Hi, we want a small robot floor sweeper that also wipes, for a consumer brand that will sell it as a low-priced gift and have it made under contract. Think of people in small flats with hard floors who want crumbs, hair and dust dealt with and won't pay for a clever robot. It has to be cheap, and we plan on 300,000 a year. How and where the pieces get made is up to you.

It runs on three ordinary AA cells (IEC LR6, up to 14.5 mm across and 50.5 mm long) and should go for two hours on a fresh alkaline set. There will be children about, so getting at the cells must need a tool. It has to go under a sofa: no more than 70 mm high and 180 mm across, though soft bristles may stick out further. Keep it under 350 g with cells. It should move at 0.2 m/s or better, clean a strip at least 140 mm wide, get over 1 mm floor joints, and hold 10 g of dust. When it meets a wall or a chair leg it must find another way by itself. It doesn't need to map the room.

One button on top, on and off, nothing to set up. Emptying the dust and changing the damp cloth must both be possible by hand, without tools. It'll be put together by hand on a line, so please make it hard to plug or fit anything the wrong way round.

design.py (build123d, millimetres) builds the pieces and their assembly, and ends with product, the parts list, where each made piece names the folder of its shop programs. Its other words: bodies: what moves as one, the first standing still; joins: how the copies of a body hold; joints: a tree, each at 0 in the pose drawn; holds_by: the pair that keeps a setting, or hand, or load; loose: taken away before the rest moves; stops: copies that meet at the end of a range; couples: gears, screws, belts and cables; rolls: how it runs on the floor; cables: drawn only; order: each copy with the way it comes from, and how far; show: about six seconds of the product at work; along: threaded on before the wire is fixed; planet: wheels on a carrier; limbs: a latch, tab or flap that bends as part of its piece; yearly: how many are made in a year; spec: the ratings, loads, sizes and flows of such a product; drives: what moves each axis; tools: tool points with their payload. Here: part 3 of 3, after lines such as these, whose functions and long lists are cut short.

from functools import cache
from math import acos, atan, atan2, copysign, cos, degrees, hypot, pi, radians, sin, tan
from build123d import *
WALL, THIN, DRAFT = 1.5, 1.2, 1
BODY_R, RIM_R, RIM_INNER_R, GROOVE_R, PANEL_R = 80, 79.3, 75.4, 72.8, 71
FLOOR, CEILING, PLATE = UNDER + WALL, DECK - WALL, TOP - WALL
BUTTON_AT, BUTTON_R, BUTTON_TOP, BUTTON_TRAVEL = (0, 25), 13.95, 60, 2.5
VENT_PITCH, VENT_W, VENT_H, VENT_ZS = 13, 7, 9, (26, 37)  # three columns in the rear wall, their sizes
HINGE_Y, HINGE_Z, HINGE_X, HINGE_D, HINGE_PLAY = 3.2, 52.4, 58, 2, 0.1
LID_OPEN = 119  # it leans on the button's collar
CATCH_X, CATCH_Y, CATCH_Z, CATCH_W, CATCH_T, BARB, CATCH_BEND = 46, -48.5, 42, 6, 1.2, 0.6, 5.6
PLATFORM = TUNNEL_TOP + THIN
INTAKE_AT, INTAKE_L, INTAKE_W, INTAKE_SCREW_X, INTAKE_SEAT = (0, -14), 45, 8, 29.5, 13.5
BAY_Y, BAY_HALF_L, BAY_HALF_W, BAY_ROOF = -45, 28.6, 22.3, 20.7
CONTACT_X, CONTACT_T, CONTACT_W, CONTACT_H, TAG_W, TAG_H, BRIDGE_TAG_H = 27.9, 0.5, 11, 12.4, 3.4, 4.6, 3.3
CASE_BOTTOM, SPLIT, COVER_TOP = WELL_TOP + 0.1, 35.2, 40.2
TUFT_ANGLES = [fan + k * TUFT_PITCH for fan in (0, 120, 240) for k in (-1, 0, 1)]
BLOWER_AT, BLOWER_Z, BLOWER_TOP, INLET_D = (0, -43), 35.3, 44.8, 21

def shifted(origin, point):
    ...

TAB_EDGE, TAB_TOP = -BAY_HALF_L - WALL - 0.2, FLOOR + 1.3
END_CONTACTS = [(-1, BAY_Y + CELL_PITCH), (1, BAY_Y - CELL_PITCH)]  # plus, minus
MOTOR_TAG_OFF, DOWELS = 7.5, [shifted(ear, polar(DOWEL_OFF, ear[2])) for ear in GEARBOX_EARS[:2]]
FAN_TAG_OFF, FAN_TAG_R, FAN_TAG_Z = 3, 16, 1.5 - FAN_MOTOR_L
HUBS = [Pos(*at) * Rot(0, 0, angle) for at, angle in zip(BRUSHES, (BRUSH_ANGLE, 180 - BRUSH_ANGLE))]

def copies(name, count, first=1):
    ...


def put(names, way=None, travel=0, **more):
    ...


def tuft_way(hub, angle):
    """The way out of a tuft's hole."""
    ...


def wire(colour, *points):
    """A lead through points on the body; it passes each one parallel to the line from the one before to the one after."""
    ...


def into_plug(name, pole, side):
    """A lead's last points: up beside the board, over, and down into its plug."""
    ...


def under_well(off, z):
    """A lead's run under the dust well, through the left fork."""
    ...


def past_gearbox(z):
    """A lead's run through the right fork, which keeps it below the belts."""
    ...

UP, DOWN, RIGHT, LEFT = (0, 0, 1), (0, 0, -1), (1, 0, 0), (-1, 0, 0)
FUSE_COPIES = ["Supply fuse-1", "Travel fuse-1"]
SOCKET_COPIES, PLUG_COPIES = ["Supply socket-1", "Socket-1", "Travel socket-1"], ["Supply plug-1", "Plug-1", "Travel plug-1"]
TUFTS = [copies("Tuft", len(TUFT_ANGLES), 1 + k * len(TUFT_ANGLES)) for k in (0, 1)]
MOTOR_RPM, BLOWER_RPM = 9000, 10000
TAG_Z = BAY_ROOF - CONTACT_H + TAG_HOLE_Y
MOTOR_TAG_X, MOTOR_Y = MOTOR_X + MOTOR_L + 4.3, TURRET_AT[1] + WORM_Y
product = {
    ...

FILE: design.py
    # The travel motor gives 0.7 mN m running and 4 stalled; floor and brushes ask 0.4. The worm, the gears, the turret's neck and all shafts run greased.
    # Worm wheel 450 rpm, turret gear 138 rpm, drive axle 254 rpm (0.29 m/s), brushes 225 rpm; a belt slips at about 4 mN m.
    # Rear wheels, brushes and a damp mop drag about 0.1 N. The turret runs straight up to 0.35 N on a clean floor and 0.2 N on a dusty one.
    # Held by an obstacle it swings, at about 10 mN m on its gear, until it rolls free; like all such turrets it has no home direction.
    "drives": [
        {"joint": "travel rotor", "by": ["Travel motor-1", "Travel rotor-1"], "rated": 0.0007, "peak": 0.004, "speed": 6 * MOTOR_RPM},
        {"joint": "impeller", "by": ["Blower motor-1", "Blower rotor-1"], "rated": 0.0005, "peak": 0.0025, "speed": 6 * BLOWER_RPM},
    ],
    "tools": [{"on": "Intake lip-1", "at": [*INTAKE_AT, 1], "payload_kg": 0.01}],
    "rolls": {"along": [0, 1, 0], "driven_by": "drive axle",
              "wheels": [["drive axle", "Tyre-1", "Tyre-2"], ["right rear wheel", "Rear wheel-1"], ["left rear wheel", "Rear wheel-2"]]},
    # One rail: 3 x AA, 4.5 V, 0.5 A running and 1.6 A with both motors stalled.
    # Supply: end contacts -> lead 1 -> socket J1 (3 ways) -> resettable fuse F1, 0.75 A -> latching switch SW1 (both poles), which is also the stop button.
    # Blower motor, 0.22 A: socket J2 (2 ways), lead 2; its impeller is shut in behind mesh and grille.  100 nF across each motor.
    # Travel motor, 0.29 A: resettable fuse F2 (holds 0.35 A, trips at 0.7; a jammed motor draws 0.86), socket J3 (4 ways), lead 3.
    # Leads are 26 AWG; there is no brake, encoder or sensor, and no lead crosses a joint.
    "cables": [
        wire("red", (-CONTACT_X - CONTACT_T, END_CONTACTS[0][1], TAG_Z), (-32.3, END_CONTACTS[0][1] + 2.2, TAG_Z), *under_well(2.4, TAG_Z),
             (-31.5, 12, 30), *into_plug("supply", 1, -1)),
        wire("black", (CONTACT_X, END_CONTACTS[1][1], TAG_Z), (24, -62, TAG_Z), (16, -66, TAG_Z), (-16, -66, TAG_Z), (-25.5, -66, TAG_Z), (-30.6, -62, TAG_Z),
             (-31.4, -56, TAG_Z), (-35.2, -42, TAG_Z), *under_well(0.9, TAG_Z), (-32.5, 15, 29), *into_plug("supply", -1, -1)),
        *[wire(colour, (-FAN_TAG_R, BLOWER_AT[1] - pole * FAN_TAG_OFF, BLOWER_Z + FAN_TAG_Z), (-22, BLOWER_AT[1] - pole * FAN_TAG_OFF, 25.5),
               (-32 - pole * 0.7, -39 - pole * 2, 25.8), *under_well(-1.6 - pole * 0.7, 25.8), (-33.6 - pole * 0.3, 22.6 + pole * 2.4, 31.5), *into_plug("blower", pole, -1))
          for colour, pole in (("red", 1), ("black", -1))],
        wire("red", (MOTOR_TAG_X, MOTOR_Y - MOTOR_TAG_OFF, SPLIT), (47.5, 36.5, SPLIT), (49, 31, SPLIT), *past_gearbox(SPLIT), (31, 25.2, 37), *into_plug("travel", -1, 1)),
        wire("black", (MOTOR_TAG_X, MOTOR_Y + MOTOR_TAG_OFF, SPLIT), (48, MOTOR_Y + MOTOR_TAG_OFF, SPLIT), (56, 46, SPLIT), (54, 32, SPLIT + 1),
             *past_gearbox(SPLIT + 1.3), (32.5, 27.2, 38.3), *into_plug("travel", 1, 1)),
    ],
    "order": [
        put("Base-1"),
        {"group": "front bridge", "steps": [put("Bridge contact-1"), put("Cell spring-1", LEFT, 8)]},
        {"group": "rear bridge", "steps": [put("Bridge contact-2"), put("Cell spring-2", RIGHT, 8)]},
        {"group": "minus contact", "steps": [put("End contact-2"), put("Cell spring-3", LEFT, 8)]},
        *[put(name, DOWN, 25) for name in ("@front bridge", "@rear bridge", "@minus contact", "End contact-1")],
        *[step for k in (1, 2) for step in (
            {"group": f"rear wheel {k}", "steps": [put(f"Rear wheel-{k}"), put(f"Rear wheel pin-{k}", RIGHT, 16)]},
            put(f"@rear wheel {k}", DOWN, 20))],
        {"group": "travel motor", "steps": [put(["Travel motor-1", "Travel rotor-1"]), put("Worm-1", LEFT, 12), put("Travel capacitor-1", UP, 12)]},
        {"group": "worm wheel", "steps": [put("Worm wheel shaft-1"), put("Worm wheel-1", DOWN, 15)]},
        {"group": "gearbox", "steps": [
            put("Gearbox case-1"), put("Idler pin-1", DOWN, 28), put("Turret gear-1", UP, 25), put("Middle gear-1", UP, 25), put("@worm wheel", UP, 28),
            put("@travel motor", UP, 25), put("Gearbox cover-1", UP, 20), put("Drive pulley-1", UP, 12), put("Idler pulley-1", UP, 12), put("Pin collar-1", UP, 6)]},
        put("@gearbox", UP, 35),
        put(copies("Gearbox screw", 3), UP, 25),
        put("Turret-1", DOWN, 25),
        put("Bevel gear-1", DOWN, 20),
        put("Bevel gear screw-1", DOWN, 22),
        *[{"group": f"wheel {k}", "steps": [put(f"Drive wheel-{k}"), put(f"Tyre-{k}", way, 10)]} for k, way in ((1, RIGHT), (2, LEFT))],
        {"group": "axle", "steps": [put("Axle-1"), put("Bevel pinion-1", RIGHT, 14), put("@wheel 1", RIGHT, 10), put("@wheel 2", LEFT, 10)]},
        put("@axle", DOWN, 25),
        put("Turret cover-1", DOWN, 15),
        put(copies("Turret screw", 2), DOWN, 18),
        put(copies("Brush pulley", 2), UP, 40),
        put(copies("Belt", 2), in_place="wound"),  # stretched over their pulleys by 7 %
        put("Intake lip-1", UP, 45),
        put("Intake duct-1", UP, 40),
        put(copies("Intake screw", 2), UP, 40),
        {"group": "blower", "steps": [
            put(["Blower motor-1", "Blower rotor-1"]), put("Blower capacitor-1", UP, 14), put("Blower case-1", UP, 16), put("Impeller-1", UP, 8), put("Blower cover-1", UP, 10)]},
        put("@blower", UP, 28),
        put(copies("Blower screw", 3), UP, 22),
        {"group": "board", "steps": [put("Switch board-1"), put(FUSE_COPIES, UP, 6), put(["Switch-1", "Switch stem-1"], UP, 6), put(SOCKET_COPIES, UP, 6)]},
        put("@board", UP, 20),
        put(copies("Board screw", 2), UP, 25),
        put(PLUG_COPIES, UP, 14),  # the leads, soldered to their tags beforehand, are laid in the forks
        {"group": "button", "steps": [put("Button-1"), put("Button face-1", UP, 3)]},
        put("@button", UP, 6),
        {"group": "top", "steps": [put("Top shell-1"), put("Front panel-1", UP, 10), put(copies("Panel screw", 3), DOWN, 48)]},
        put("@top", UP, 56),
        put(copies("Shell screw", 4), DOWN, 50),
        {"group": "filter", "steps": [put("Filter frame-1"), put("Filter mesh-1", UP, 3)]},
        put("@filter", UP, 15),
        put("Dust lid-1", turn={"at": [0, HINGE_Y, HINGE_Z], "axis": list(LEFT), "angle": 90}, path=[[0, 0.5, 0.5], [0, 0, 20]]),
        put("Warning label-1", UP, 6),
        *[step for k in (1, 2) for step in (
            {"group": f"brush {k}", "steps": [put(f"Brush hub-{k}"), *[put(tuft, tuft_way(HUBS[k - 1], angle), 6) for tuft, angle in zip(TUFTS[k - 1], TUFT_ANGLES)]]},
            put(f"@brush {k}", DOWN, 18))],
        *[put(cell, DOWN, 22) for cell in copies("Cell", 3)],
        put("Cell hatch-1", turn={"at": [TAB_EDGE, BAY_Y, FLOOR], "axis": [0, 1, 0], "angle": 8}, path=[[2.5, 0, -0.35], [0, 0, -12]]),
        put("Hatch screw-1", DOWN, 15),
        put("Hook strip-1", DOWN, 6),
        put("Mop-1", DOWN, 6),
    ],
    "show": [
        {"move": {"button": BUTTON_TRAVEL}, "seconds": 0.4},
        {"move": {"button": 1}, "seconds": 0.2},
        {"move": {"travel rotor": 48000, "impeller": 7200}, "seconds": 2, "steady": True},
        {"move": {"turret": 360, "impeller": 10800}, "seconds": 0.8, "steady": True},
        {"move": {"button": BUTTON_TRAVEL}, "seconds": 0.3},
        {"move": {"button": 0, "right catch": CATCH_BEND, "left catch": CATCH_BEND}, "seconds": 0.3},
        {"move": {"lid": LID_OPEN}, "seconds": 1},
        {"move": {"lid": 0}, "seconds": 0.8},
        {"move": {"right catch": 0, "left catch": 0}, "seconds": 0.2},
    ],
    "spec": {
        "size": [2 * BODY_R, 2 * BODY_R, BUTTON_TOP],
        "grams": 285,
        "volts": 4.5,
        "watts": 2.3,
        "run_hours": 2,  # on alkaline cells
        "flows": [
            {"of": "air", "bar": 0.002, "in": [*INTAKE_AT, FLOOR], "out": [*BLOWER_AT, PLATE - 1], "bore": 6},
            {"of": "air", "bar": 0.002, "in": [*shifted(BLOWER_AT, (5, 5)), PLATFORM + 0.8], "out": [0, -BODY_R + WALL, VENT_ZS[1]], "bore": 6},
        ],
    },
}
